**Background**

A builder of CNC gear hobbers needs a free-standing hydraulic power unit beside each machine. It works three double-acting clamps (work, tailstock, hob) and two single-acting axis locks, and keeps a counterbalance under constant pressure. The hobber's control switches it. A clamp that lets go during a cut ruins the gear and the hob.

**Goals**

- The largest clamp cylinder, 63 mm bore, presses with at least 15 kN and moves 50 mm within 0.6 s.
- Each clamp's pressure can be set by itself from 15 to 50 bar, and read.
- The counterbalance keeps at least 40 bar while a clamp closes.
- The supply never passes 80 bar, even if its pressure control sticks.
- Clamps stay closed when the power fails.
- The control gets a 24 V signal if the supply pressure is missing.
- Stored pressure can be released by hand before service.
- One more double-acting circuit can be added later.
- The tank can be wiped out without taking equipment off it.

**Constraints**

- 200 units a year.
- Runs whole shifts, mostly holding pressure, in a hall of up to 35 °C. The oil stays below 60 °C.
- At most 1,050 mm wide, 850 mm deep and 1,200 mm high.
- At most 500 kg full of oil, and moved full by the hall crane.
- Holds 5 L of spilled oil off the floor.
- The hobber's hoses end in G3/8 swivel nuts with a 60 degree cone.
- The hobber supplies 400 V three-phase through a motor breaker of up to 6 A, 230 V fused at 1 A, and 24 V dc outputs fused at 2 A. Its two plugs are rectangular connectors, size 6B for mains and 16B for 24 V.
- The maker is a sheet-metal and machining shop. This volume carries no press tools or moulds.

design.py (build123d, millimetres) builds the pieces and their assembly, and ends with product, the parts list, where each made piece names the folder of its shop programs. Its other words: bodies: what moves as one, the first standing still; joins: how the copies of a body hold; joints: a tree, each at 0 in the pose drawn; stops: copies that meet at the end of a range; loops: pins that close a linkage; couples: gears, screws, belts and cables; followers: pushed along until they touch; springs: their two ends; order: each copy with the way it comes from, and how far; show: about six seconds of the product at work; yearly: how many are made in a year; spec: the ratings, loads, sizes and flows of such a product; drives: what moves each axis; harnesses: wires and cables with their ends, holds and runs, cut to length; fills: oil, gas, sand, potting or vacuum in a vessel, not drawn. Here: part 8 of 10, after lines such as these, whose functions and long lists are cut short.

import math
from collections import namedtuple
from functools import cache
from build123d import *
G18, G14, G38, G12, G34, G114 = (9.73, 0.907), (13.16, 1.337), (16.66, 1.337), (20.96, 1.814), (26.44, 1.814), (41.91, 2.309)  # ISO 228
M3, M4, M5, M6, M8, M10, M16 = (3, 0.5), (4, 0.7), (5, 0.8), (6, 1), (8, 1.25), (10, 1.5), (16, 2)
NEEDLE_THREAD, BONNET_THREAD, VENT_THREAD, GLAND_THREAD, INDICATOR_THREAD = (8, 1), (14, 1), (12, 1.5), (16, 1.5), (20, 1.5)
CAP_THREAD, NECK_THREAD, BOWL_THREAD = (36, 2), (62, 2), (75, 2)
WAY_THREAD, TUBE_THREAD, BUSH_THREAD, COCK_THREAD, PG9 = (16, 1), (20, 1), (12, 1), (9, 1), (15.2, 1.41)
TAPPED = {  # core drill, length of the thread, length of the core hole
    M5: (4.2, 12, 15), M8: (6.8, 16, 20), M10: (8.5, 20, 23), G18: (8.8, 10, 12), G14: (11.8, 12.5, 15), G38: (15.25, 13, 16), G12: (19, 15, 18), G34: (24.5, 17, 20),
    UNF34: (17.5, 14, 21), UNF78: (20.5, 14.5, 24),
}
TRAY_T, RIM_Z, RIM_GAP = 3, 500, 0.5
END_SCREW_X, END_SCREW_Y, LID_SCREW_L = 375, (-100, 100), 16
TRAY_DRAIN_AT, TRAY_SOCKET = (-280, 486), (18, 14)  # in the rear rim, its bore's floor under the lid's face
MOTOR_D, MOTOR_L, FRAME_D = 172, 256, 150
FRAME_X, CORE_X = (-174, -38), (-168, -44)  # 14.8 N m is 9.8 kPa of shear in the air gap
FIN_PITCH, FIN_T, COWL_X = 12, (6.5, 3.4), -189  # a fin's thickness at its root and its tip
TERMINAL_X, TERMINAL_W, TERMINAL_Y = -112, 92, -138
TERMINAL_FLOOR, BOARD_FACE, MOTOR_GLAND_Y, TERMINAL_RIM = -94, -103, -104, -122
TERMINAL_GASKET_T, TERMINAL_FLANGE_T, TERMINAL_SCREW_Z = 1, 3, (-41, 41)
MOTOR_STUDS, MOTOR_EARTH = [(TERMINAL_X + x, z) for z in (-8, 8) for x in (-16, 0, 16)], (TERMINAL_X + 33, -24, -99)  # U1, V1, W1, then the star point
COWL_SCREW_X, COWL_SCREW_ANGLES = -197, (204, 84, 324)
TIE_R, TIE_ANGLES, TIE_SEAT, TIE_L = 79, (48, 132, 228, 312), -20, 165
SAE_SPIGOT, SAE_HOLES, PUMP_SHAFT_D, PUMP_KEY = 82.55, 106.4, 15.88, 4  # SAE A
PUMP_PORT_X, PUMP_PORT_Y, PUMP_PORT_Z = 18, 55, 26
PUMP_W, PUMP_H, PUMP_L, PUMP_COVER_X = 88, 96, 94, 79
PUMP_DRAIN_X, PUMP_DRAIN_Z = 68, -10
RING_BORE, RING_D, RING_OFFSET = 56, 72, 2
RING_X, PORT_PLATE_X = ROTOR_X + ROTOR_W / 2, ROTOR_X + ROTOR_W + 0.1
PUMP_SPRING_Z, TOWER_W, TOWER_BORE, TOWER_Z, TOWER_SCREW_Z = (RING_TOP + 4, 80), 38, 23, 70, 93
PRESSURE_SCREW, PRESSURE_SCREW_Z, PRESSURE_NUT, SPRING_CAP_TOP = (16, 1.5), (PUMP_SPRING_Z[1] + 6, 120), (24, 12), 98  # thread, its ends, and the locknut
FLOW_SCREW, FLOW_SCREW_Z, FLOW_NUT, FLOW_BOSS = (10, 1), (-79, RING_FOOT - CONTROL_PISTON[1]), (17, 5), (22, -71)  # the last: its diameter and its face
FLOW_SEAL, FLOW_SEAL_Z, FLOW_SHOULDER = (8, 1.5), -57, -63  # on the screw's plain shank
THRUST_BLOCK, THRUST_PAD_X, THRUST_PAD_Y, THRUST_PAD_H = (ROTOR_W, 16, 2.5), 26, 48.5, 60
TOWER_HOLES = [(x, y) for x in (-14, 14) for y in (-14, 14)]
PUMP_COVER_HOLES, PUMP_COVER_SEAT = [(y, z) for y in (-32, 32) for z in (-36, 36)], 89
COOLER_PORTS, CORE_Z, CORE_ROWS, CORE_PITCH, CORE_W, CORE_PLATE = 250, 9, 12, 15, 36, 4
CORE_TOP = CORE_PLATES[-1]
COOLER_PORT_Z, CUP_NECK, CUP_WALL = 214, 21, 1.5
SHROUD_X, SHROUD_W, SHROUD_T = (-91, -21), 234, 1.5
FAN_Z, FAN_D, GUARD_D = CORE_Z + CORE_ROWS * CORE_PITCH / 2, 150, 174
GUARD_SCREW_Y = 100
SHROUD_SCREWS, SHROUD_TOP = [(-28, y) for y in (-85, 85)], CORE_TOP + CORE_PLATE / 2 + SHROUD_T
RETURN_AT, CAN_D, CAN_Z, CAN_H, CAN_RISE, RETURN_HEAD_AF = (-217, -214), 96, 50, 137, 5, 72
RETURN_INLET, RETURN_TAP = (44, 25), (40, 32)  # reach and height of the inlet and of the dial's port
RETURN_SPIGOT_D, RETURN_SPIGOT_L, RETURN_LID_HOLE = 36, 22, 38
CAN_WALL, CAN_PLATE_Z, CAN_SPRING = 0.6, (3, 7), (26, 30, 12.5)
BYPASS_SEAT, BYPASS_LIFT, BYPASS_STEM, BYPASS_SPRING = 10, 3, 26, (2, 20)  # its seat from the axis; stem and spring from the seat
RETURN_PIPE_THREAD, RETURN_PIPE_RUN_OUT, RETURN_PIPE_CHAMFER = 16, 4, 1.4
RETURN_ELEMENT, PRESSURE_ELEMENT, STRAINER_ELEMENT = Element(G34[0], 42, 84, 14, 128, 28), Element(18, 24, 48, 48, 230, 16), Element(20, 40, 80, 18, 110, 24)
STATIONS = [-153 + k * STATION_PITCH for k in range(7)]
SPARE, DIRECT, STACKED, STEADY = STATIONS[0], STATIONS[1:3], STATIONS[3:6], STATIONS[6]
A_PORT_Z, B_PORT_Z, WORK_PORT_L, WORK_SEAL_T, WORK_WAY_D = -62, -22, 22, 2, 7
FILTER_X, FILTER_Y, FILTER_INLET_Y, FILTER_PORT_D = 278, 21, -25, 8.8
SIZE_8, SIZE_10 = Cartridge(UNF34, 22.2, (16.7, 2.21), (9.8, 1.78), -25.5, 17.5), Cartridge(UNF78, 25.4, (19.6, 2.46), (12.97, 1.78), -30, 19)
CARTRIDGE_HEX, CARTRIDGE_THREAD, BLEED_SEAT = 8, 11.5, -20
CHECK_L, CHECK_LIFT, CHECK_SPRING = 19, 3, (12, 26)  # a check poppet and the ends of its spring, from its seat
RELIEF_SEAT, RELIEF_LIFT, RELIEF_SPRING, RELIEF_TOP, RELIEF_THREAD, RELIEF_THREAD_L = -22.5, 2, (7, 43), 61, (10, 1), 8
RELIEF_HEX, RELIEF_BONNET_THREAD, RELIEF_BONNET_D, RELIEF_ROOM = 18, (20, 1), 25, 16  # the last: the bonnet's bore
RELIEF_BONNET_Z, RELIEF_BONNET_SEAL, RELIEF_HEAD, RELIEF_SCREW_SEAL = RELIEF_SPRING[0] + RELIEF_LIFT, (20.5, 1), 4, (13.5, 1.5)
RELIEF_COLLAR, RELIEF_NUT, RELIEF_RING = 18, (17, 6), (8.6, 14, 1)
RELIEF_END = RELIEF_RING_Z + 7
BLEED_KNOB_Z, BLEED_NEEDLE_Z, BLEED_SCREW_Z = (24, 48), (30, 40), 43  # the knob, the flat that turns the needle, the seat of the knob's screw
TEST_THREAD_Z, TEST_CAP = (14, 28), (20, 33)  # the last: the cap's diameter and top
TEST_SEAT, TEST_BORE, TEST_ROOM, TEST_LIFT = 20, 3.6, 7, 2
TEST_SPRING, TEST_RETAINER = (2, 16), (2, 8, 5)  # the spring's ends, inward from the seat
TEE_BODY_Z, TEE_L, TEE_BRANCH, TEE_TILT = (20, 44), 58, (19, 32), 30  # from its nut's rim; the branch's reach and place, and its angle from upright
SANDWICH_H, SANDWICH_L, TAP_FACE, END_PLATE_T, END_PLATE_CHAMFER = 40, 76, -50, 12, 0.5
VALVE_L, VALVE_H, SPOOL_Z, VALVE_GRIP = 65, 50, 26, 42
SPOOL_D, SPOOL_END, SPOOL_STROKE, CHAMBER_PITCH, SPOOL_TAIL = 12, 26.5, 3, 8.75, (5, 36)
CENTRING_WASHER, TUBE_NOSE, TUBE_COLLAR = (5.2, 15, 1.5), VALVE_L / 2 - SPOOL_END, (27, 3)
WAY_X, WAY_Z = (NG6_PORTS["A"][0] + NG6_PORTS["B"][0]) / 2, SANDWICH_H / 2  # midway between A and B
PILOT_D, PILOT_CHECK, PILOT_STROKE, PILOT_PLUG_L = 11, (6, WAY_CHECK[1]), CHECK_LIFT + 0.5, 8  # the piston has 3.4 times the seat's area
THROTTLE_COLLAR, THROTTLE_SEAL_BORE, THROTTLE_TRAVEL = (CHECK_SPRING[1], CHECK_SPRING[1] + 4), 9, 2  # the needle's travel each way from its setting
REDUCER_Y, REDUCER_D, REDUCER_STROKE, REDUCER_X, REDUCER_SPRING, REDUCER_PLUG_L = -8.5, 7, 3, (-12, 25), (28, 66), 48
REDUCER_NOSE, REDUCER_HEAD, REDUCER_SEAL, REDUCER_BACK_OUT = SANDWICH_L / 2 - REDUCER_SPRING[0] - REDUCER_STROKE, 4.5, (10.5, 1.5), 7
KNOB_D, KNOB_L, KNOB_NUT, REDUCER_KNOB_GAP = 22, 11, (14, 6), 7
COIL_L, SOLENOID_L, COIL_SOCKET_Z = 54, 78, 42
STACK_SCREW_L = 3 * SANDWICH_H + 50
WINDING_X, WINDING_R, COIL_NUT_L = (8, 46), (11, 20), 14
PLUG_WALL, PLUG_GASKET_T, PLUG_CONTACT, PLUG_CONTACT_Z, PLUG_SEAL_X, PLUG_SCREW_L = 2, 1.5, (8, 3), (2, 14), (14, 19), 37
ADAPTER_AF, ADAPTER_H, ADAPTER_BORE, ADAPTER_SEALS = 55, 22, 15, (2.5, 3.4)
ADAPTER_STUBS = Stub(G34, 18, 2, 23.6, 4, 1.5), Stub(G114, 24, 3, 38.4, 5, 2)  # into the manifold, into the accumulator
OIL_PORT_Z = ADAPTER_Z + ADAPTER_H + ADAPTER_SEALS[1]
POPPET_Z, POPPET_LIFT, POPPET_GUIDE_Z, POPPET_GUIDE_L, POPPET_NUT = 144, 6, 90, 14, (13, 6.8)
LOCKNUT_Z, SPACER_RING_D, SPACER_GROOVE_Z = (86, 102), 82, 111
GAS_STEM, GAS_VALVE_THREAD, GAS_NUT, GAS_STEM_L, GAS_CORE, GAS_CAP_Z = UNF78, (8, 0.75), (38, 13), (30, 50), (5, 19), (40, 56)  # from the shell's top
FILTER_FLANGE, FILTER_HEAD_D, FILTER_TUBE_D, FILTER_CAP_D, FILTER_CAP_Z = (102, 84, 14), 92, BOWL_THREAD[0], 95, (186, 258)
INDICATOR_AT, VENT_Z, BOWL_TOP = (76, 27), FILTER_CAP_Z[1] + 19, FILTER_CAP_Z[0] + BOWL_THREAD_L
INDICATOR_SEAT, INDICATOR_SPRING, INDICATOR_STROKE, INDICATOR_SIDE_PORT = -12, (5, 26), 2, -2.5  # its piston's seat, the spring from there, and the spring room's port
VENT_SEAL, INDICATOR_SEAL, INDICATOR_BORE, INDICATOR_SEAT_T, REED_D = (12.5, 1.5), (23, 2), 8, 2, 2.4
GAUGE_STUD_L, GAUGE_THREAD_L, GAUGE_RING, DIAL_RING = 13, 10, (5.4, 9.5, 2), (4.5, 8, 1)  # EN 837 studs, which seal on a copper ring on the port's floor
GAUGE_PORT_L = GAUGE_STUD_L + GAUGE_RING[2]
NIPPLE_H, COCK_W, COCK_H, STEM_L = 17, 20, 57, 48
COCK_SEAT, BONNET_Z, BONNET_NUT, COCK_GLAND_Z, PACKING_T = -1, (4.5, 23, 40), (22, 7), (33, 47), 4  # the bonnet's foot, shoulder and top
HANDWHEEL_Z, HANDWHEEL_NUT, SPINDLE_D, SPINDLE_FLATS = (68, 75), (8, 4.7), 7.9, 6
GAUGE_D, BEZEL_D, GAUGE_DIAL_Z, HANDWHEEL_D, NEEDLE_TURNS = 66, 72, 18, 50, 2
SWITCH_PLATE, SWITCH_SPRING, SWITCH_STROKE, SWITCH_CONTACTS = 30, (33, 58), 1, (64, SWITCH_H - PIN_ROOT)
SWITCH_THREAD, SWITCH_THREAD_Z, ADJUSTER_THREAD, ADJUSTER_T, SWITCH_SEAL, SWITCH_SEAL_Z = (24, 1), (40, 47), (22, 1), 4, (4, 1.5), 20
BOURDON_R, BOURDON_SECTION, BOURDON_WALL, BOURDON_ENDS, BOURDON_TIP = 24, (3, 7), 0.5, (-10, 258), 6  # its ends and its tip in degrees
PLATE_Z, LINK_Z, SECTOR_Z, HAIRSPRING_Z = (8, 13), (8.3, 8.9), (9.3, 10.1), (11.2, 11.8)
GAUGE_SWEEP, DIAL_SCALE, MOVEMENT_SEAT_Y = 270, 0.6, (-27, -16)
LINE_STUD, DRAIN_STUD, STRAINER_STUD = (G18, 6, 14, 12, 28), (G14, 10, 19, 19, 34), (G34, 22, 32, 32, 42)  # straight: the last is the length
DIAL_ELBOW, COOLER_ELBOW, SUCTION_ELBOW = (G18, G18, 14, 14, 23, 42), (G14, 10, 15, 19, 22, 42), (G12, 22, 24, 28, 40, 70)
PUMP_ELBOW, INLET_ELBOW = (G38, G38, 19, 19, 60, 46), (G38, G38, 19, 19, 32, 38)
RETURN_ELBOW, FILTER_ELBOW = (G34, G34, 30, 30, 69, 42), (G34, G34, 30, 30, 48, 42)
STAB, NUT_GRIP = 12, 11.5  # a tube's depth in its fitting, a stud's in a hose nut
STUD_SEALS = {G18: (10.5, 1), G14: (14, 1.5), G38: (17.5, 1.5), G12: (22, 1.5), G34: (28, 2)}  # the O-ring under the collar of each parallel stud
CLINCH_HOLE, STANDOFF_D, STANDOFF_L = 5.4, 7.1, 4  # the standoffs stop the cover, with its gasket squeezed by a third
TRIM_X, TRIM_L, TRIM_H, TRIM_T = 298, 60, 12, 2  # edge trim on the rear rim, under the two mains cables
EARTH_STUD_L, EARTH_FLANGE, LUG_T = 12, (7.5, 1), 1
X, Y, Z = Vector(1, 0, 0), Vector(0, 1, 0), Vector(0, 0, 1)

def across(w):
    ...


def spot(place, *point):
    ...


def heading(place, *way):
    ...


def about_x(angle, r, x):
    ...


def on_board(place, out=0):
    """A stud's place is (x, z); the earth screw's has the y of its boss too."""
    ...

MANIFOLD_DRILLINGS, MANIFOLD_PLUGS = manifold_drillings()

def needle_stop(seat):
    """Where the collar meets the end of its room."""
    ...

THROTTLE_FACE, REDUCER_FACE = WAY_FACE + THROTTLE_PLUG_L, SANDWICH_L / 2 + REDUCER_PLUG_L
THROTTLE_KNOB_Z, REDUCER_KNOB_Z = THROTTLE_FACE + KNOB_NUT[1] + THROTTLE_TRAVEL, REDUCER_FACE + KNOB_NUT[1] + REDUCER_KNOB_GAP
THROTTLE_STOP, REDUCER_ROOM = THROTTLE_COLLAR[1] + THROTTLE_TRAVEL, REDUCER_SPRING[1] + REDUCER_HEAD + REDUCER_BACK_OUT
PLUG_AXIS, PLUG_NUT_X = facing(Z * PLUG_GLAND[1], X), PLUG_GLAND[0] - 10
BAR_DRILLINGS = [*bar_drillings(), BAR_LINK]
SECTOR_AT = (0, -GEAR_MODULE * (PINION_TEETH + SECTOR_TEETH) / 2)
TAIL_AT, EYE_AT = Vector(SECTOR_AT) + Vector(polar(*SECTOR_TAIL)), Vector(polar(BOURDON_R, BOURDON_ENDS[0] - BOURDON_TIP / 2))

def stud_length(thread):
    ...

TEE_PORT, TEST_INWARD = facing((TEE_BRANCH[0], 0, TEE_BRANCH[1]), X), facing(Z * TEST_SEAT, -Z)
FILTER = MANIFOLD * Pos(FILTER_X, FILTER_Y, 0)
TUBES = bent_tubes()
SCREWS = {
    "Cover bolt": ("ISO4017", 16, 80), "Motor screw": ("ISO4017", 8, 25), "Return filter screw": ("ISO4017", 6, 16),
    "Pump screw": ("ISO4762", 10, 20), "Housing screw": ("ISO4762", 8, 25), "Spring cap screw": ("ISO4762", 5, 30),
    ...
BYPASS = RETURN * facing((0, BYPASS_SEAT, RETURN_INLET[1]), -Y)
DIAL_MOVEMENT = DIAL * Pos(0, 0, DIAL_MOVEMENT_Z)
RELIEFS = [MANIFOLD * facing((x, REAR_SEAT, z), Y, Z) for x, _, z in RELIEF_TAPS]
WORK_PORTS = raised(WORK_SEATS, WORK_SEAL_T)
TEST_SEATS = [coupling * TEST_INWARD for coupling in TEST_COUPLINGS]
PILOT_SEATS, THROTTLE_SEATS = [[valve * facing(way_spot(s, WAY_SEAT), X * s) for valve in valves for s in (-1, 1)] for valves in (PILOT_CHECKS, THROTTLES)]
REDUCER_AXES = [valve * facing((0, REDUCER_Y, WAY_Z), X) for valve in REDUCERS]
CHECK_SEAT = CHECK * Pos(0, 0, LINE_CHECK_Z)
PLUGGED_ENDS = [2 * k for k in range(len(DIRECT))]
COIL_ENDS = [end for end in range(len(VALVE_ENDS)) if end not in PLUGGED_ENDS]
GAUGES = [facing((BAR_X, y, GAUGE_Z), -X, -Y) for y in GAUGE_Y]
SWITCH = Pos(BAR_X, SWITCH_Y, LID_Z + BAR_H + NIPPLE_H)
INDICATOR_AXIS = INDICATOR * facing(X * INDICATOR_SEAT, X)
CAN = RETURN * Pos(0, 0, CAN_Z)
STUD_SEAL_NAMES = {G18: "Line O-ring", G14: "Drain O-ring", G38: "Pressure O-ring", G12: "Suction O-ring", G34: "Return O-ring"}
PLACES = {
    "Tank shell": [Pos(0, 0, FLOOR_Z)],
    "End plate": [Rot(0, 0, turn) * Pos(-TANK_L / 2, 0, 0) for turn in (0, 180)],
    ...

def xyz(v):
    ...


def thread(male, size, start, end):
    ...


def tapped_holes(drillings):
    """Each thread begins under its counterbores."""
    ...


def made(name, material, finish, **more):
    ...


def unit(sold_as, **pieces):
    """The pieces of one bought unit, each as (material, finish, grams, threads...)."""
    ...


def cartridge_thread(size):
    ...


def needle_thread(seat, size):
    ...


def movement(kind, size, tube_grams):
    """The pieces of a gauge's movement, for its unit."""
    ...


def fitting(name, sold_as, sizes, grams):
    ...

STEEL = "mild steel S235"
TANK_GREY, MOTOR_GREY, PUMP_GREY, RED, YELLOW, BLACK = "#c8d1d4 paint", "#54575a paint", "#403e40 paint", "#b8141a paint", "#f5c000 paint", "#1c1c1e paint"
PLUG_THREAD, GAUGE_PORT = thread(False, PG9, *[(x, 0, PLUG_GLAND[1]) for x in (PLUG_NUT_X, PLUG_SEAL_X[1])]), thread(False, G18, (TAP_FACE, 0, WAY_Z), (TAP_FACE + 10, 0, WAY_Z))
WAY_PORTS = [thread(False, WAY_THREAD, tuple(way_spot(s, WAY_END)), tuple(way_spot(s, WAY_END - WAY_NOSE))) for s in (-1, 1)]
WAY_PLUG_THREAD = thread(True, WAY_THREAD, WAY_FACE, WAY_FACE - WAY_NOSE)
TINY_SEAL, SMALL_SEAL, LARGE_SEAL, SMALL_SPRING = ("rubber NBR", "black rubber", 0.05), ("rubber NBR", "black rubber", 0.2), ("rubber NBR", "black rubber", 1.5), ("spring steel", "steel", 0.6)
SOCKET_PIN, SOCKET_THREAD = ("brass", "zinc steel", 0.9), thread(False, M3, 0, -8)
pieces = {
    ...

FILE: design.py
    **made("Box pad", STEEL, TANK_GREY), **made("Drip tray", STEEL, TANK_GREY, inside=BLACK), **made("Lid", STEEL, BLACK), **made("Lid stiffener", STEEL, BLACK), **made("Manifold pad", STEEL, BLACK),
    **made("Eye pad", STEEL, BLACK),
    **made("Nameplate", "aluminium 5052-H32", "#2743a6 paint"),
    **made("Cleanout cover", "steel DC01", "brass"),
    **made("Lid gasket", "foam", "black rubber"), **made("Box gasket", "foam", "black rubber"),  # closed-cell nitrile sponge, which bears the oil
    **made("Manifold", "steel C45", "blackened steel", threads=tapped_holes(MANIFOLD_DRILLINGS)),
    **made("Gauge bar", "steel C45", "blackened steel", threads=tapped_holes(BAR_DRILLINGS)), **made("Blanking plate", "steel C45", "blackened steel"),
    **made("Accumulator adapter", "steel C45", "zinc steel",
           threads=[thread(True, stub.thread, face + way * (stub.collar + stub.relief_w), face + way * stub.length) for stub, face, way in zip(ADAPTER_STUBS, (0, ADAPTER_H), (-1, 1))]),
    **{name: entry for tube in TUBES for name, entry in made(tube, STEEL, YELLOW if tube == "Cooler tube" else RED).items()},
    **made("Line clamp", "acetal (POM)", "black plastic"),
    **made("Suction pipe", STEEL, YELLOW), **made("Return pipe", STEEL, "steel", threads=[thread(True, G34, 0, -RETURN_PIPE_THREAD)]),
    **made("Terminal box", "steel DC01", TANK_GREY), **made("Box cover", "steel DC01", TANK_GREY), **made("Cable rail", STEEL, BLACK),

    **unit("three-phase pump motor, IEC 90L feet, 2.2 kW, 1420 rpm, 230/400 V, hollow shaft, SAE A flange",
           Motor_frame=("cast iron", MOTOR_GREY, 5600, thread(False, GLAND_THREAD, *[(TERMINAL_X, MOTOR_GLAND_Y, z - TERMINAL_W / 2) for z in (0, 4)]),
                        thread(False, M4, tuple(on_board(MOTOR_EARTH)), tuple(on_board(MOTOR_EARTH, -7))),
                        *[thread(False, M4, (TERMINAL_X, TERMINAL_RIM, z), (TERMINAL_X, TERMINAL_RIM + 8, z)) for z in TERMINAL_SCREW_Z]),
           Motor_terminal_board=("bakelite", "#d8cdb0 plastic", 19), Motor_terminal_stud=("brass", "brass", 3.4), Motor_star_link=("brass", "brass", 2.7),
           Motor_earth_screw=("brass", "brass", 1.6, thread(True, M4, 0, -6)), Motor_terminal_gasket=("rubber NBR", "black rubber", 2.8),
           Motor_terminal_cover=("aluminium", MOTOR_GREY, 120), Motor_plate=("aluminium", "#4a5078 paint", 8), Motor_rivet=("steel", "zinc steel", 0.2),
           Motor_drive_shield=("cast iron", MOTOR_GREY, 2600, *[thread(False, M10, (0, y, 0), (-15, y, 0)) for y in across(SAE_HOLES)]),
           Motor_rear_shield=("cast iron", MOTOR_GREY, 1700, *[thread(False, M4, tuple(about_x(a, MOTOR_D / 2 - 1.2, COWL_SCREW_X)), tuple(about_x(a, 74, COWL_SCREW_X))) for a in COWL_SCREW_ANGLES],
                              *[thread(False, M6, *[tuple(about_x(a, TIE_R, x)) for x in (FRAME_X[0], COWL_X + 1)]) for a in TIE_ANGLES]),
           Motor_tie_bolt=("steel", MOTOR_GREY, 40, thread(True, M6, 18 - TIE_L, -TIE_L)),
           Motor_cowl=("mild steel", MOTOR_GREY, 430), Motor_stator=("electrical steel", "steel", 7300), Motor_winding=("copper", "copper", 2400), Motor_rotor=("electrical steel", "steel", 3800),
           Motor_cage=("aluminium", "aluminium", 550), Motor_shaft=("steel C45", "steel", 1300), Motor_fan=("PP", "black plastic", 70), Motor_fan_circlip=("spring steel", "blackened steel", 2.6),
           Motor_shaft_seal=("rubber NBR", "black rubber", 1.5), Motor_wave_washer=("spring steel", "steel", 2.5),
           Motor_drive_bearing=("bearing steel", "steel", 150), Motor_drive_bearing_race=("bearing steel", "steel", 90), Motor_drive_bearing_balls=("bearing steel", "chrome", 55),
           Motor_rear_bearing=("bearing steel", "steel", 70), Motor_rear_bearing_race=("bearing steel", "steel", 40), Motor_rear_bearing_balls=("bearing steel", "chrome", 20)),
    **unit("variable vane pump 14.8 cm3, pressure compensated, SAE A, 70 bar",
           Pump_body=("cast iron", PUMP_GREY, 3400, thread(False, G12, (PUMP_PORT_X, -PUMP_PORT_Y, PUMP_PORT_Z), (PUMP_PORT_X, 15 - PUMP_PORT_Y, PUMP_PORT_Z)),
                      thread(False, G38, (PUMP_PORT_X, PUMP_PORT_Y, PUMP_PORT_Z), (PUMP_PORT_X, PUMP_PORT_Y - 15, PUMP_PORT_Z)),
                      thread(False, G14, (PUMP_DRAIN_X, THRUST_PAD_Y, PUMP_DRAIN_Z), (PUMP_DRAIN_X, THRUST_PAD_Y - TAPPED[G14][1], PUMP_DRAIN_Z)),
                      *[thread(False, M8, (PUMP_COVER_X, y, z), (PUMP_COVER_X - 18, y, z)) for y, z in PUMP_COVER_HOLES],
                      *[thread(False, M5, (RING_X + x, y, TOWER_Z), (RING_X + x, y, TOWER_Z - 10)) for x, y in TOWER_HOLES],
                      thread(False, FLOW_SCREW, (RING_X, 0, FLOW_BOSS[1]), (RING_X, 0, FLOW_SHOULDER + RING_OFFSET + 1))),
           Pump_spring_cap=("cast iron", PUMP_GREY, 200, thread(False, PRESSURE_SCREW, PRESSURE_SCREW_Z[0] + 2, SPRING_CAP_TOP)),
           Pressure_screw=("steel", PUMP_GREY, 80, thread(True, PRESSURE_SCREW, *PRESSURE_SCREW_Z)), Pressure_locknut=("steel", PUMP_GREY, 28, thread(False, PRESSURE_SCREW, 0, PRESSURE_NUT[1])),
           Flow_screw=("steel", PUMP_GREY, 16, thread(True, FLOW_SCREW, FLOW_SCREW_Z[0], FLOW_SHOULDER)), Flow_locknut=("steel", PUMP_GREY, 7, thread(False, FLOW_SCREW, 0, FLOW_NUT[1])),
           Thrust_block=("bearing steel 100Cr6", "steel", 7.5),
           Pump_cover=("cast iron", PUMP_GREY, 810), Pump_spring=("spring steel", "steel", 37), Pump_spring_seat=("steel", "steel", 31), Control_piston=("alloy steel", "steel", 7.3),
           Pump_ring=("bearing steel", "steel", 300), Pump_rotor=("alloy steel", "steel", 510), Pump_vane=("tool steel", "steel", 5), Pump_key=("steel C45", "steel", 2.6),
           Pump_port_plate=("phosphor bronze", "brass", 110), Pump_wear_plate=("phosphor bronze", "brass", 140), Pump_plate_pin=("steel", "steel", 0.4), Pump_plug=("steel", "steel", 0.3),
           Pump_bush=("phosphor bronze", "brass", 14), Pump_shaft_seal=("rubber NBR", "black rubber", 3.6), Pump_cover_seal=LARGE_SEAL, Spring_cap_seal=SMALL_SEAL, Pressure_screw_seal=SMALL_SEAL, Flow_seal=SMALL_SEAL),
    **unit("air oil cooler 0.6 kW, G1/4, with fan motor 230 V 35 W",
           Cooler_core=("aluminium", BLACK, 1100, *[thread(False, G14, (0, y, COOLER_PORT_Z), (0, y, COOLER_PORT_Z - 14)) for y in across(COOLER_PORTS)],
                        *[thread(False, M5, *[(x, y, CORE_TOP - z) for z in across(CORE_PLATE)]) for x, y in SHROUD_SCREWS]),
           Cooler_fin=("aluminium", "aluminium", 8.7),
           Cooler_shroud=("mild steel", BLACK, 1900, *[thread(False, M4, (SHROUD_X[0], y, FAN_Z), (SHROUD_X[0] + 7, y, FAN_Z)) for y in (-GUARD_SCREW_Y, GUARD_SCREW_Y)]),
           Fan_socket=("PA6", "black plastic", 10, SOCKET_THREAD), Fan_pin=SOCKET_PIN,
           Fan_frame=("aluminium", BLACK, 260), Fan_rotor=("PA6", "black plastic", 51), Fan_guard=("steel wire", BLACK, 90),
           Fan_stator=("electrical steel", "steel", 245), Fan_winding=("copper", "copper", 140), Fan_cage=("steel and aluminium", "steel", 410), Fan_shaft=("steel", "steel", 6),
           Fan_circlip=("spring steel", "blackened steel", 0.27), Fan_bearing=("bearing steel", "steel", 2.5), Fan_bearing_race=("bearing steel", "steel", 1.3), Fan_bearing_balls=("bearing steel", "chrome", 1)),
    **unit("spin-on return filter head G3/4, 60 L/min, with bypass",
           Return_head=("aluminium", "aluminium", 690, thread(True, G34, CAN_Z, CAN_Z + 14), thread(False, G34, -RETURN_SPIGOT_L, RETURN_PIPE_THREAD - RETURN_SPIGOT_L),
                        thread(False, G34, (0, *RETURN_INLET), (0, RETURN_INLET[0] - 16, RETURN_INLET[1])),
                        *[thread(False, G18, (s * RETURN_TAP[0], 0, RETURN_TAP[1]), (s * (RETURN_TAP[0] - 9), 0, RETURN_TAP[1])) for s in (-1, 1)]),
           Return_plug_seal=TINY_SEAL, Return_head_plug=("steel", "zinc steel", 9, thread(True, G18, 0, -8)), Bypass_poppet=("steel", "steel", 3.5), Bypass_spring=SMALL_SPRING, Bypass_seat=("steel", "steel", 2.6)),
    **unit("spin-on filter cartridge G3/4, 10 micron", Return_can=("mild steel", "white paint", 260), Return_can_plate=("mild steel", "zinc steel", 200, thread(False, G34, CAN_PLATE_Z[0], RETURN_ELEMENT.z0)),
           Return_element=("paper", "#d9b45a plastic", 150), Return_core=("mild steel", "zinc steel", 70), Return_can_spring=("spring steel", "steel", 6), Return_can_gasket=("rubber NBR", "black rubber", 4)),
    **unit("back-entry clogging gauge 40, 0 to 10 bar, G1/8", Dial_stem=("brass", "brass", 22, thread(True, G18, 0, -8)), Dial_case=("mild steel", BLACK, 82), Dial_face=("aluminium", "white paint", 1),
           Dial_window=("acrylic", "clear", 2), Dial_screw=("brass", "zinc steel", 0.1), **movement("Dial", DIAL_SCALE, 3.3)),
    **unit("manifold-mounted pressure filter 60 L/min, 10 micron, 315 bar, with clogging switch",
           Filter_housing=("steel", RED, 5900, thread(True, BOWL_THREAD, FILTER_CAP_Z[0], BOWL_TOP),
                           thread(False, INDICATOR_THREAD, (INDICATOR_AT[0], 0, INDICATOR_AT[1]), (INDICATOR_AT[0] - 16, 0, INDICATOR_AT[1]))),
           Filter_cap=("steel", RED, 2100, thread(False, BOWL_THREAD, FILTER_CAP_Z[0], BOWL_TOP), thread(False, VENT_THREAD, VENT_Z, VENT_Z - 12)),
           Filter_vent=("steel", "zinc steel", 61, thread(True, VENT_THREAD, 0, -10)), Filter_element=("glass fibre", "white plastic", 120), Filter_core=("steel", "zinc steel", 80),
           Filter_bowl_seal=LARGE_SEAL, Element_seal=SMALL_SEAL, Element_spring=("spring steel", "steel", 7), Vent_seal=SMALL_SEAL, Indicator_seal=SMALL_SEAL,
           Filter_indicator=("aluminium", "aluminium", 160, thread(True, INDICATOR_THREAD, (0, 0, 0), (INDICATOR_SEAT - INDICATOR_SEAT_T, 0, 0))),
           Indicator_piston=("steel", "steel", 4), Indicator_spring=SMALL_SPRING, Indicator_seat=("steel", "steel", 0.6), Indicator_flag=("PA6", "black plastic", 1.5), Indicator_button=("PA6", "black plastic", 2.5),
           Indicator_socket=("PA6", "black plastic", 9, SOCKET_THREAD), Indicator_pin=SOCKET_PIN, Indicator_reed=("glass", "#9fc4a8 plastic", 0.2)),

    **unit("bladder accumulator 2.5 L, 210 bar, G1 1/4",
           Accumulator_shell=("forged steel", "#101012 paint", 10000), Accumulator_bladder=("rubber NBR", "black rubber", 290),
           Accumulator_gas_valve=("steel", "zinc steel", 160, thread(True, GAS_STEM, 0, GAS_STEM_L[0]), thread(True, GAS_VALVE_THREAD, GAS_CAP_Z[0], GAS_STEM_L[1])), Accumulator_valve_core=("brass", "brass", 2),
           Accumulator_sealing_cap=("brass", "brass", 14, thread(False, GAS_VALVE_THREAD, GAS_CAP_Z[0], GAS_STEM_L[1])), Accumulator_jam_nut=("steel", "chrome", 85, thread(False, GAS_STEM, 0, GAS_NUT[1])),
           Accumulator_guard=("steel", "chrome", 190, thread(False, GAS_STEM, GAS_NUT[1], GAS_STEM_L[0])),
           Accumulator_oil_port=("steel", "zinc steel", 1900, thread(False, G114, OIL_PORT_Z, OIL_PORT_Z + 22), thread(True, NECK_THREAD, LOCKNUT_Z[0] - 4, LOCKNUT_Z[1] + 4)),
           Accumulator_locknut=("steel", "zinc steel", 280, thread(False, NECK_THREAD, *LOCKNUT_Z)), Accumulator_spacer=("steel", "zinc steel", 270),
           Accumulator_split_ring=("steel", "steel", 50), Accumulator_rubber_ring=("rubber NBR", "black rubber", 16), Accumulator_backup_ring=("PTFE", "white plastic", 3.5),
           Accumulator_poppet=("steel", "steel", 95, thread(True, M8, *[POPPET_GUIDE_Z - POPPET_GUIDE_L - z for z in (0, 9)])), Accumulator_poppet_nut=("steel", "steel", 5, thread(False, M8, 0, POPPET_NUT[1])),
           Accumulator_spring=("spring steel", "steel", 6), Accumulator_neck_seal=("rubber NBR", "black rubber", 6)),
    **unit("directional valve NG6, spring centred, A and B to T, 60 L/min, with one or two solenoid actuators 24 V dc 30 W",
           Valve_body=("cast iron", "#38393b paint", 880, *[thread(False, TUBE_THREAD, (s * VALVE_L / 2, 0, SPOOL_Z), (s * SPOOL_END, 0, SPOOL_Z)) for s in (-1, 1)]),
           Valve_spool=("alloy steel", "steel", 30), Centring_washer=("steel", "steel", 1.7), Valve_spring=("spring steel", "steel", 2), Valve_push_pin=("stainless steel 304", "stainless steel", 2.5),
           Valve_pole=("steel", "chrome", 60, thread(True, TUBE_THREAD, (0, 0, 0), (-TUBE_NOSE, 0, 0))), Valve_tube_ring=("stainless steel 304", "stainless steel", 9),
           Valve_end_plug=("steel", "blackened steel", 50, thread(True, TUBE_THREAD, 0, -TUBE_NOSE)),
           Valve_core_tube=("steel", "chrome", 52, thread(True, TUBE_THREAD, (COIL_L, 0, 0), (COIL_L + COIL_NUT_L, 0, 0))),
           Valve_armature=("steel", "steel", 34), Valve_override_pin=("brass", "zinc steel", 4), Valve_tube_seal=SMALL_SEAL, Valve_override_seal=TINY_SEAL, Coil_nut_seal=SMALL_SEAL,
           Valve_winding=("copper", "copper", 190), Valve_yoke=("steel", "#4c4d50 paint", 130), Coil_nut=("PA6", "#242426 plastic", 14, thread(False, TUBE_THREAD, 0, COIL_NUT_L)),
           Valve_coil=("PA6", "#242426 plastic", 70, thread(False, M3, (COIL_L / 2, 0, COIL_SOCKET_Z), (COIL_L / 2, 0, COIL_SOCKET_Z - 8)))),
    **unit("modular double pilot check valve NG6, 50 L/min",
           Pilot_check=("steel", "blackened steel", 1000, *WAY_PORTS), Pilot_plug=("steel", "blackened steel", 35, WAY_PLUG_THREAD), Pilot_plug_seal=SMALL_SEAL, Pilot_seat=("alloy steel", "steel", 1.7),
           Pilot_poppet=("alloy steel", "steel", 7), Pilot_spring=SMALL_SPRING, Pilot_piston=("alloy steel", "steel", 5)),
    **unit("modular double throttle check valve NG6 with knobs and captive needles, 50 L/min",
           Throttle_valve=("steel", "blackened steel", 1000, *WAY_PORTS), Throttle_plug_seal=SMALL_SEAL, Throttle_needle_seal=TINY_SEAL,
           Throttle_plug=("steel", "blackened steel", 55, WAY_PLUG_THREAD, thread(False, NEEDLE_THREAD, THROTTLE_STOP, THROTTLE_FACE)),
           Throttle_poppet=("alloy steel", "steel", 6), Throttle_spring=SMALL_SPRING,
           Throttle_needle=("steel", "blackened steel", 14, thread(True, NEEDLE_THREAD, THROTTLE_COLLAR[1], THROTTLE_KNOB_Z))),
    **unit("modular reducing valve NG6 in P, gauge port G1/8, 35 L/min",
           Reducing_valve=("steel", "blackened steel", 1200, GAUGE_PORT, thread(False, WAY_THREAD, *[(SANDWICH_L / 2 - x, REDUCER_Y, WAY_Z) for x in (0, REDUCER_NOSE)])),
           Reducing_bonnet=("steel", "blackened steel", 95, thread(True, WAY_THREAD, SANDWICH_L / 2, SANDWICH_L / 2 - REDUCER_NOSE), thread(False, NEEDLE_THREAD, REDUCER_ROOM, REDUCER_FACE)),
           Reducing_spool=("alloy steel", "steel", 10), Reducing_spring=("spring steel", "steel", 7), Reducing_bonnet_seal=SMALL_SEAL, Reducing_screw_seal=SMALL_SEAL,
           Reducing_screw=("steel", "blackened steel", 17, thread(True, NEEDLE_THREAD, REDUCER_SPRING[1] + REDUCER_HEAD, REDUCER_KNOB_Z))),
    **unit("adjusting knob 22 for modular valves NG6, cross-drilled", Valve_knob=("steel", "blackened steel", 29)),
    **unit("slotted spring pin ISO 8752 2 x 20, heavy duty", Knob_pin=("spring steel", "blackened steel", 0.3)),
    **unit("hexagon locknut M8 x 1, 14 across flats", Knob_locknut=("steel", "blackened steel", 5, thread(False, NEEDLE_THREAD, 0, KNOB_NUT[1]))),
    **unit("sandwich plate NG6, P tapping G1/8", Tapping_plate=("steel", "blackened steel", 1150, GAUGE_PORT)),
    **unit(f"valve stack bolt M5 x {STACK_SCREW_L}, socket head, 12.9", Stack_screw=("alloy steel", "blackened steel", 28, thread(True, M5, 22 - STACK_SCREW_L, -STACK_SCREW_L))),
    **unit("crossover plate NG6, P to A, B to T", Crossover_plate=("steel", "blackened steel", 250)),
    **unit("screw-in poppet check valve for cavity size 10, 7/8-14 UNF, opens at 1 bar, 50 L/min", Check_valve_body=("steel", "zinc steel", 70, cartridge_thread(SIZE_10)),
           Check_valve_seat=("alloy steel", "steel", 2.3), Check_valve_poppet=("alloy steel", "steel", 6), Check_valve_spring=SMALL_SPRING, Check_valve_neck_seal=SMALL_SEAL, Check_valve_nose_seal=SMALL_SEAL),
    **unit("cartridge valve size 10, relief, 7/8-14 UNF, 50 L/min, opens at 65 bar", Relief_valve_stop_ring=("spring steel", "blackened steel", 0.6),
           Relief_valve_body=("steel", "zinc steel", 82, cartridge_thread(SIZE_10), thread(False, RELIEF_BONNET_THREAD, RELIEF_HEX, RELIEF_BONNET_Z)), Relief_valve_bonnet_seal=TINY_SEAL, Relief_valve_screw_seal=SMALL_SEAL,
           Relief_valve_bonnet=("steel", "zinc steel", 107, thread(True, RELIEF_BONNET_THREAD, RELIEF_HEX, RELIEF_BONNET_Z), thread(False, RELIEF_THREAD, RELIEF_TOP - RELIEF_THREAD_L, RELIEF_TOP)),
           Relief_valve_poppet=("alloy steel", "steel", 20), Relief_valve_spring=("spring steel", "steel", 18), Relief_valve_neck_seal=SMALL_SEAL, Relief_valve_nose_seal=SMALL_SEAL,
           Relief_valve_screw=("steel", "zinc steel", 21, thread(True, RELIEF_THREAD, RELIEF_SPRING[1] + RELIEF_HEAD, RELIEF_END)), Relief_valve_locknut=("steel", "zinc steel", 8, thread(False, RELIEF_THREAD, 0, RELIEF_NUT[1]))),
    **unit("test coupling M16 x 2 with cap, stud G1/4, 400 bar", Test_coupling_body=("steel", "zinc steel", 47, thread(True, G14, 0, -stud_length(G14)), thread(True, M16, *TEST_THREAD_Z)),
           Test_coupling_poppet=("alloy steel", "steel", 1), Test_coupling_spring=("spring steel", "steel", 0.24), Test_coupling_retainer=("brass", "brass", 1.8),
           Test_coupling_cap=("PA6", "black plastic", 3.3, thread(False, M16, *TEST_THREAD_Z))),
    **unit("cartridge needle valve size 8 with knob, 3/4-16 UNF",
           Bleed_valve_body=("steel", "zinc steel", 43, cartridge_thread(SIZE_8), thread(False, BUSH_THREAD, CARTRIDGE_HEX, needle_stop(BLEED_SEAT))),
           Bleed_valve_bush=("steel", "zinc steel", 10, thread(True, BUSH_THREAD, CARTRIDGE_HEX, needle_stop(BLEED_SEAT)), thread(False, NEEDLE_THREAD, needle_stop(BLEED_SEAT), CARTRIDGE_HEX + 3)),
           Bleed_valve_needle=("steel", "steel", 18, needle_thread(BLEED_SEAT, NEEDLE_THREAD), thread(False, M4, *BLEED_NEEDLE_Z)), Bleed_valve_knob=("aluminium", "aluminium", 50),
           Bleed_valve_screw=("steel", "brass", 2, thread(True, M4, 0, -10)), Bleed_valve_neck_seal=SMALL_SEAL, Bleed_valve_nose_seal=SMALL_SEAL, Bleed_valve_needle_seal=TINY_SEAL),
    **unit("gauge cock G1/4, needle type, 350 bar",
           Cock_body=("steel", "blackened steel", 150, *[thread(False, G14, (0, y, 0), (0, y - math.copysign(GAUGE_PORT_L, y), 0)) for y in across(COCK_H)], thread(False, BONNET_THREAD, COCK_W / 2, BONNET_Z[0])),
           Cock_bonnet=("steel", "blackened steel", 35, thread(True, BONNET_THREAD, COCK_W / 2, BONNET_Z[0]), thread(True, BONNET_THREAD, *BONNET_Z[1:]),
                        thread(False, COCK_THREAD, needle_stop(COCK_SEAT), BONNET_Z[2])),
           Cock_locknut=("steel", "zinc steel", 14, thread(False, BONNET_THREAD, 0, BONNET_NUT[1])), Cock_packing=("rubber NBR", "black rubber", 0.5),
           Cock_gland=("steel", "zinc steel", 31, thread(False, BONNET_THREAD, COCK_GLAND_Z[0], BONNET_Z[2])), Cock_handwheel=("zinc", "chrome", 55),
           Cock_spindle=("steel", "chrome", 32, needle_thread(COCK_SEAT, COCK_THREAD), thread(True, M5, HANDWHEEL_Z[1], HANDWHEEL_Z[1] + 5)), Cock_wheel_nut=("steel", "chrome", 1.2, thread(False, M5, 0, HANDWHEEL_NUT[1]))),
    **unit("glycerine pressure gauge 63, 0 to 100 bar, G1/4 below",
           Gauge_stem=("brass", "brass", 64, thread(True, G14, (0, -STEM_L, 0), (0, -STEM_L - GAUGE_THREAD_L, 0))), Gauge_case=("stainless steel 304", "stainless steel", 79), Gauge_dial=("aluminium", "white paint", 5),
           Gauge_bezel=("stainless steel 304", "chrome", 23), Gauge_window=("PC", "clear", 6.5), Gauge_fill_plug=SMALL_SEAL, Gauge_dial_screw=("brass", "blackened steel", 0.45), **movement("Gauge", 1, 7.8)),
    **unit("set point marker clip for a gauge 63", Gauge_marker=("PP", "#f0401e plastic", 0.56)),
    **unit("pressure switch G1/4, 10 to 100 bar, 24 V", Pressure_switch=("steel", "zinc steel", 120, thread(False, G14, 0, GAUGE_PORT_L), thread(True, SWITCH_THREAD, *SWITCH_THREAD_Z)),
           Switch_housing=("steel", "zinc steel", 85, thread(False, SWITCH_THREAD, *SWITCH_THREAD_Z), thread(False, ADJUSTER_THREAD, SWITCH_THREAD_Z[1], SWITCH_CONTACTS[1])),
           Switch_adjuster=("brass", "brass", 12, thread(True, ADJUSTER_THREAD, 0, ADJUSTER_T)), Switch_seal=TINY_SEAL, Switch_socket=("PA6", "black plastic", 6, SOCKET_THREAD), Switch_pin=SOCKET_PIN,
           Switch_contacts=("pa6 and brass", "black plastic", 22), Switch_piston=("alloy steel", "steel", 10), Switch_spring=("spring steel", "steel", 8)),
    **unit("oil level gauge 80 mm centres, M10", Level_guard=("aluminium", "chrome", 110), Level_column=("clear pa6", "clear", 30), Level_seal=SMALL_SEAL,
           Level_scale=("aluminium", "white paint", 1.6), Level_thermometer=("glass", "red plastic", 0.8),
           Level_bolt=("steel", "zinc steel", 27, thread(True, M10, -14, -30))),
    **unit("filler breather 40 micron, with basket", Breather_neck=("steel", "chrome", 160, thread(True, CAP_THREAD, 18, 28)), Breather_cap=("steel", "chrome", 240, thread(False, CAP_THREAD, 18, 28)),
           Breather_filter=("polyurethane foam", "grey plastic", 0.6), Breather_gasket=("rubber NBR", "black rubber", 4.9)),
    **unit("suction strainer G3/4, 125 micron", Strainer=("stainless steel 304", "stainless steel", 260, thread(False, G34, 0, -16)), Strainer_core=("steel", "zinc steel", 47)),
    **unit("valve plug ISO 4400 form A", Coil_plug=("PA6", "#626267 plastic", 10, PLUG_THREAD), Fan_plug=("PA6", "#77777d plastic", 10, PLUG_THREAD), Switch_plug=("PA6", "black plastic", 10, PLUG_THREAD),
           Plug_gasket=("rubber NBR", "black rubber", 1.3), Plug_insert=("PA6", "black plastic", 6), Plug_contact=("brass", "zinc steel", 2), Plug_seal=("rubber NBR", "black rubber", 1),
           Plug_screw=("steel", "zinc steel", 2.4, thread(True, M3, 8 - PLUG_SCREW_L, -PLUG_SCREW_L)), Plug_nut=("PA6", "black plastic", 3, thread(True, PG9, PLUG_NUT_X, PLUG_SEAL_X[1]))),

    **unit("hydraulic hose assembly DN10, 2 x G 3/8 swivel, compact, bend radius 50, 180 bar", Pressure_hose=("rubber with wire braid", "black rubber", 120), Pressure_hose_end=("zinc steel", "zinc steel", 105, thread(False, G38, 0, NUT_GRIP))),
    **unit("hydraulic hose assembly DN19, 2 x G 3/4 swivel, 215 bar", Return_hose=("rubber with wire braid", "black rubber", 480), Return_hose_end=("zinc steel", "zinc steel", 210, thread(False, G34, 0, NUT_GRIP))),
    **fitting("Line stud", "bite-ring stud fitting G1/8, tube 6", LINE_STUD, 26), **fitting("Drain stud", "bite-ring stud fitting G1/4, tube 10", DRAIN_STUD, 62),
    **fitting("Cooler elbow", "bite-ring elbow, taper stud R1/4, tube 10", COOLER_ELBOW, 95), **fitting("Suction elbow", "adjustable bite-ring elbow G1/2, tube 22", SUCTION_ELBOW, 330),
    **fitting("Strainer stud", "bite-ring stud fitting G3/4, tube 22", STRAINER_STUD, 190), **fitting("Dial elbow", "gauge elbow G1/8, male and female", DIAL_ELBOW, 68),
    **fitting("Pump elbow", "long adjustable hose elbow G3/8", PUMP_ELBOW, 170), **fitting("Inlet elbow", "adjustable hose elbow G3/8", INLET_ELBOW, 115),
    **fitting("Return elbow", "long adjustable hose elbow G3/4", RETURN_ELBOW, 360), **fitting("Filter elbow", "adjustable hose elbow G3/4", FILTER_ELBOW, 320),
    **unit("hose adapter G3/8, 60 degree cone", Work_port=("steel", "brass", 52, thread(True, G38, 0, -12), thread(True, G38, 8, WORK_PORT_L))),
    **unit("swivel run tee G3/8, 60 degree cone, with gauge port G1/4",
           Test_tee=("steel", "brass", 145, thread(False, G38, 0, NUT_GRIP), thread(True, G38, TEE_BODY_Z[1], TEE_L), thread(False, G14, *[tuple(spot(TEE_PORT, 0, 0, -z)) for z in (0, TAPPED[G14][1])]))),
    **unit("blanking cap G3/8", Port_cap=("steel", "brass", 30, thread(False, G38, 0, NUT_GRIP))),
    **unit("gauge nipple G1/4, EN 837", Gauge_nipple=("steel", "brass", 45, thread(True, G14, 3.5, -GAUGE_THREAD_L), thread(True, G14, NIPPLE_H - 3.5, NIPPLE_H + GAUGE_THREAD_L))),
    **unit("edge sealing ring for gauges, 5.4 x 9.5 x 2, copper", Gauge_ring=("copper", "copper", 0.8)),
    **unit("sealing ring for gauges, 4.5 x 8 x 1, copper", Dial_ring=("copper", "copper", 0.3)),
    **{name: entry for size, (bore, cord) in STUD_SEALS.items()
       for name, entry in unit(f"O-ring {bore} x {cord}, nitrile", **{STUD_SEAL_NAMES[size]: ("rubber NBR", "black rubber", round(0.003 * (bore + cord) * cord ** 2, 2))}).items()},
    **unit("taper screw plug DIN906 R1/8, steel, hexagon socket 5", Small_plug=("steel", "blackened steel", 4, thread(True, G18, 0, -8))),
    **unit("taper screw plug DIN906 R1/4, steel, hexagon socket 7", Tray_plug=("steel", "blackened steel", 8, thread(True, G14, 0, -10))),
    **unit("weld-on half socket Rp1/4, steel", Tray_socket=("mild steel S235", TANK_GREY, 13, thread(False, G14, TRAY_SOCKET[1], 0))),
    **unit("taper screw plug DIN906 R3/8, steel, hexagon socket 8", Port_plug=("steel", "blackened steel", 14, thread(True, G38, 0, -10))),
    **unit("taper screw plug DIN906 R1/2, steel, hexagon socket 10", Gallery_plug=("steel", "blackened steel", 23, thread(True, G12, 0, -10))),
    **unit("screw plug DIN908 G1/2, steel, hexagon socket 10", Drain_plug=("steel", "blackened steel", 46, thread(True, G12, 0, -14))),
    **unit("bonded seal G 3/8, nitrile", Work_port_seal=("steel", "zinc steel", 3)),
    **unit("bonded seal G 1/2, nitrile", Drain_seal=("steel", "blackened steel", 5.5)),
    **unit("bonded seal G 3/4, nitrile", Adapter_seal=("steel", "zinc steel", 7.5)),
    **unit("bonded seal G 1 1/4, nitrile", Port_seal=("steel", "zinc steel", 19)),
    **unit("sealing washer M16, 32 x 3, nitrile faced", Cover_washer=("steel", "zinc steel", 13)),
    **unit("bonded seal M6, 6.7 x 11 x 1, nitrile", Lid_washer=("steel", "zinc steel", 0.35)),
    **unit("spacer washer 6.4 x 12 x 2, steel", Lid_spacer=("steel", "zinc steel", 1.3)),
    **unit(f"hex flange bolt M6 x {LID_SCREW_L}, class 8.8, zinc plated, DIN 6921", Lid_screw=("steel", "zinc steel", 8.2, thread(True, M6, -2, -LID_SCREW_L))),
    **unit("cleanout cover seal 334, nitrile, 50 Shore", Cleanout_seal=("rubber NBR", "black rubber", 450)),
    **unit("pipe grommet 22, nitrile", Suction_grommet=("rubber NBR", "black rubber", 5.5)),
    **unit("pipe grommet 10, nitrile", Cooler_grommet=("rubber NBR", "black rubber", 3)),

    **unit("top hat rail 35 x 7.5, 240 long", DIN_rail=("steel", "zinc steel", 85)),
    **unit("feed-through terminal 2.5 mm2, 24 A, for 35 mm rail", Terminal=("PA6-GF30 V0", "light grey plastic", 12), Terminal_clamp=("brass", "zinc steel", 7.2)),
    **unit("earth terminal 4 mm2, green and yellow, with a foot that contacts the 35 mm rail", Earth_terminal=("PA6-GF30 V0", "#8fc31f plastic", 12), Earth_terminal_clamp=("brass", "zinc steel", 11.5)),
    **unit(f"weld stud M6 x {EARTH_STUD_L}, ISO 13918 PT, steel 4.8, copper plated", Earth_stud=("steel", "copper", 2.3, thread(True, M6, 2, EARTH_STUD_L))),
    **unit(f"self-gripping edge trim for {TRAY_T} mm sheet, nitrile on a steel clip band, {TRIM_L} long", Edge_trim=("rubber NBR", "black rubber", 4)),
    **unit("spring lock washer M8, DIN 127 B, 8.1 x 14.8 x 2", Motor_spring_washer=("zinc steel", "blackened steel", 1.64)),
    **unit("toothed lock washer DIN6798 A 6.4", Earth_lock_washer=("spring steel", "zinc steel", 0.3)),
    **unit("P-clip 9 mm, band 12 wide, rubber-lined steel, M5", Motor_cable_clip_band=("zinc steel", "zinc steel", 5.2), Motor_cable_clip_liner=("rubber", "black rubber", 1)),
    **unit("P-clip 6 mm, band 12 wide, rubber-lined steel, M5", Switch_cable_clip_band=("zinc steel", "zinc steel", 4.4), Switch_cable_clip_liner=("rubber", "black rubber", 0.7)),
    **unit("end clip for 35 mm rail", End_clip=("PA6", "grey plastic", 16)),
    **unit("dome cable gland M16 x 1.5, 4 to 10 mm, IP68", **dict.fromkeys(("Cable_gland", "Power_gland", "Bond_gland"), ("PA6", "black plastic", 6, thread(True, GLAND_THREAD, 0, -8)))),
    **unit("swivel elbow cable gland M16 x 1.5, 5 to 10 mm, IP68", Motor_gland=("PA6", "#54575a plastic", 9), Motor_gland_seal=TINY_SEAL,
           Motor_gland_stud=("PA6", "#54575a plastic", 2, thread(True, GLAND_THREAD, 0, 5))),
    **unit("gland locknut M16 x 1.5, nylon", Gland_nut=("PA6", "black plastic", 1.2, thread(False, GLAND_THREAD, 0, 5))),
    **unit("partition plate for 35 mm rail", Partition=("PA6-GF30 V0", "light grey plastic", 11)),
    **unit("bulkhead connector, 7 poles and leading earth, push-in contacts, 500 V 16 A", Power_socket=("aluminium", "grey paint", 80), Power_socket_gasket=("rubber NBR", "black rubber", 3),
           Power_insert=("PC", "light grey plastic", 33), Power_contact=("brass", "zinc steel", 2.2), Earth_contact=("brass", "zinc steel", 3)),
    **unit("bulkhead connector, 40 poles, push-in contacts, for 24 V signals, 10 A", Machine_socket=("aluminium", "grey paint", 110), Socket_gasket=("rubber NBR", "black rubber", 4),
           Socket_insert=("PC", "light grey plastic", 50), Socket_contact=("brass", "zinc steel", 1.9)),

    **{name: {"bought": f"{standard} M{d}x{length}"} for name, (standard, d, length) in SCREWS.items()},
    **{name: {"bought": size} for name, size in (("Cover standoff", f"STANDOFF M4x{STANDOFF_L}"), ("Motor washer", "ISO7089 M8"), ("Level nut", "ISO4032 M10"), ("Socket nut", "ISO4032 M4"), ("Clinch nut", "CLINCH M4"),
                                                 ("Earth washer", "ISO7089 M6"), ("Earth nut", "ISO4032 M6"), ("Valve O-ring", "ORING 9.25x1.78"),
                                                 ("Return head seal", "ORING 50x3"))},
}
pieces["Motor cover screw"]["finish"] = "brass"
for name in ("Motor screw", "Return filter screw", "Cooler screw", "Plate screw", "Valve screw", "Short stack screw"):
    pieces[name]["finish"] = "blackened steel"
for name in ("Pressure hose", "Return hose", "Motor cable clip liner", "Switch cable clip liner", "Gauge tube", "Dial tube", "Gauge hairspring", "Dial hairspring"):
    pieces[name]["flexible"] = True

VALVE_NAMES = ["shift lock", "axis lock", "work clamp", "tailstock", "hob clamp"]
TURNS = [0, 360 * NEEDLE_TURNS]
CLAMP_NAMES = VALVE_NAMES[len(DIRECT):]
STACK_NAMES = [*CLAMP_NAMES, "steady line"]
WASHER_NAMES = [f"{name} washer {end}" for name in VALVE_NAMES for end in "ab"]
# Each gauge as: its pointer's joint, the name of a copy of its movement, where that stands, and its size
Movement = namedtuple("Movement", "name copy place size")
MOVEMENTS = [*[Movement(f"gauge {k + 1}", f"Gauge {{}}-{k + 1}".format, place, 1) for k, place in enumerate(GAUGES)], Movement("clogging dial", "Dial {}-1".format, DIAL_MOVEMENT, DIAL_SCALE)]
# Each sprung poppet and spool as: its joint, its copy, where it stands, its stroke, and the copies that stop it at rest and at full stroke
Sprung = namedtuple("Sprung", "name copy place stroke seat limit spring length")
CHECK_SPRING_L = CHECK_SPRING[1] - CHECK_SPRING[0]
SPRUNG = [
    Sprung("check valve", "Check valve poppet-1", CHECK_SEAT, CHECK_LIFT, "Check valve seat-1", "Check valve body-1", "Check valve spring-1", CHECK_SPRING_L),
    Sprung("filter bypass", "Bypass poppet-1", BYPASS, BYPASS_LIFT, "Bypass seat-1", "Return head-1", "Bypass spring-1", BYPASS_SPRING[1] - BYPASS_SPRING[0]),
    Sprung("clogging switch", "Indicator piston-1", INDICATOR_AXIS, INDICATOR_STROKE, "Indicator seat-1", "Filter indicator-1", "Indicator spring-1", INDICATOR_SPRING[1] - INDICATOR_SPRING[0]),
    Sprung("pressure switch", "Switch piston-1", SWITCH, SWITCH_STROKE, "Pressure switch-1", "Switch contacts-1", "Switch spring-1", SWITCH_SPRING[1] - SWITCH_SPRING[0]),
    *[Sprung(name, f"Relief valve poppet-{k + 1}", RELIEFS[k], RELIEF_LIFT, f"Relief valve body-{k + 1}", f"Relief valve bonnet-{k + 1}", f"Relief valve spring-{k + 1}", RELIEF_SPRING[1] - RELIEF_SPRING[0])
      for k, name in enumerate(("relief valve", "pump relief valve"))],
    *[Sprung(f"{STACK_NAMES[k // 2]} {kind.lower()} {'AB'[k % 2]}", f"{kind} poppet-{k + 1}", place, CHECK_LIFT, f"Pilot seat-{k + 1}" if kind == "Pilot" else f"Throttle valve-{k // 2 + 1}",
             f"{kind} plug-{k + 1}", f"{kind} spring-{k + 1}", CHECK_SPRING_L) for kind, seats in (("Pilot", PILOT_SEATS), ("Throttle", THROTTLE_SEATS)) for k, place in enumerate(seats)],
    *[Sprung(f"{STACK_NAMES[k]} reducer", f"Reducing spool-{k + 1}", place, REDUCER_STROKE, f"Reducing valve-{k + 1}", f"Reducing bonnet-{k + 1}", f"Reducing spring-{k + 1}", REDUCER_SPRING[1] - REDUCER_SPRING[0])
      for k, place in enumerate(REDUCER_AXES)],
    *[Sprung(f"{CLAMP_NAMES[k // 2]} test point {'AB'[k % 2]}", f"Test coupling poppet-{k + 1}", place, TEST_LIFT, f"Test coupling body-{k + 1}", f"Test coupling retainer-{k + 1}",
             f"Test coupling spring-{k + 1}", TEST_SPRING[1] - TEST_SPRING[0]) for k, place in enumerate(TEST_SEATS)],
]


def joint(name, kind, place, axis, on="frame", **more):
    """A joint that moves the body of its own name, along or about an axis of that place."""
    return {"name": name, "type": kind, "on": on, "moves": name, "at": xyz(place.position), "axis": xyz(heading(place, *axis)), **more}


def stop(name, at, *between):
    return {"joint": name, "at": at, "between": list(between)}


def spring(copy, length, foot, head):
    name, k = copy.rsplit("-", 1)
    place = PLACES[name][int(k) - 1]
    return {"copy": copy, "from": [foot, xyz(place.position)], "to": [head, xyz(spot(place, 0, 0, length))]}


def flow(bar, start, end, bore, **valves):
    return {"of": "mineral oil", "bar": bar, "in": xyz(start), "out": xyz(end), "bore": bore, **valves}


def in_movement(gauge, point, z=0):
    return gauge.place * Pos((Vector(point) + Z * z) * gauge.size)


def movement_joints(gauge):
    """The tube opens about its crown; link and sector lead its tip's travel to the pointer."""
    return [
        joint(gauge.name, "hinge", gauge.place, -Z, range=[0, GAUGE_SWEEP], holds_by="load"),
        joint(f"{gauge.name} sector", "hinge", in_movement(gauge, SECTOR_AT, SECTOR_Z[0]), Z),
        joint(f"{gauge.name} link", "hinge", in_movement(gauge, TAIL_AT, LINK_Z[0]), Z, f"{gauge.name} sector"),
        joint(f"{gauge.name} tip", "hinge", in_movement(gauge, (0, BOURDON_R)), Z, flexes=gauge.copy("tube")),
    ]


def solenoid_parts(k, *names):
    """The copies of these pieces in the solenoids of the k-th valve, the front one first."""
    return [f"Valve {name}-{j + 1}" for j, end in enumerate(COIL_ENDS) if end // 2 == k for name in names]


def spool_stops(k):
    """Each armature stops on its pole; a lone one, the other way, on its override pin."""
    name, ends = VALVE_NAMES[k], solenoid_parts(k, "armature", "pole")
    front = solenoid_parts(k, "armature", "override pin") if 2 * k in PLUGGED_ENDS else ends[:2]
    return [stop(name, SPOOL_STROKE, *front), stop(name, -SPOOL_STROKE, *ends[-2:])]


def work_port(x, way):
    return spot(WORK_PORTS[2 * (STATIONS.index(x) - 1) + "AB".index(way)], 0, 0, 10)


def fed(way, back):
    """The stacks' valves while oil goes out by one way and comes back by the other, whose check the piston holds open."""
    push = PILOT_STROKE if back == "B" else -PILOT_STROKE
    return {f"{name} {part}": at for name in CLAMP_NAMES
            for part, at in ((f"throttle {way}", CHECK_LIFT), (f"throttle {back}", 0), ("pilot A", CHECK_LIFT), ("pilot B", CHECK_LIFT), ("piston", push))}


PUMPING = {"check valve": CHECK_LIFT}
CLAMPING = {**PUMPING, "work clamp": -SPOOL_STROKE, "work clamp throttle A": CHECK_LIFT, "work clamp pilot A": CHECK_LIFT}
REDUCING = {f"{name} reducer": REDUCER_STROKE - 1 for name in CLAMP_NAMES}
# Just inside the pressure filter's and the return filter's mouths, before and behind the medium
FILTER_IN, FILTER_OUT = spot(FILTER, 0, FILTER_INLET_Y, 44), spot(FILTER, 0, 0, 60)
CAN_IN, CAN_OUT = spot(CAN, 0, 30, 10), spot(CAN, 0, 0, 30)
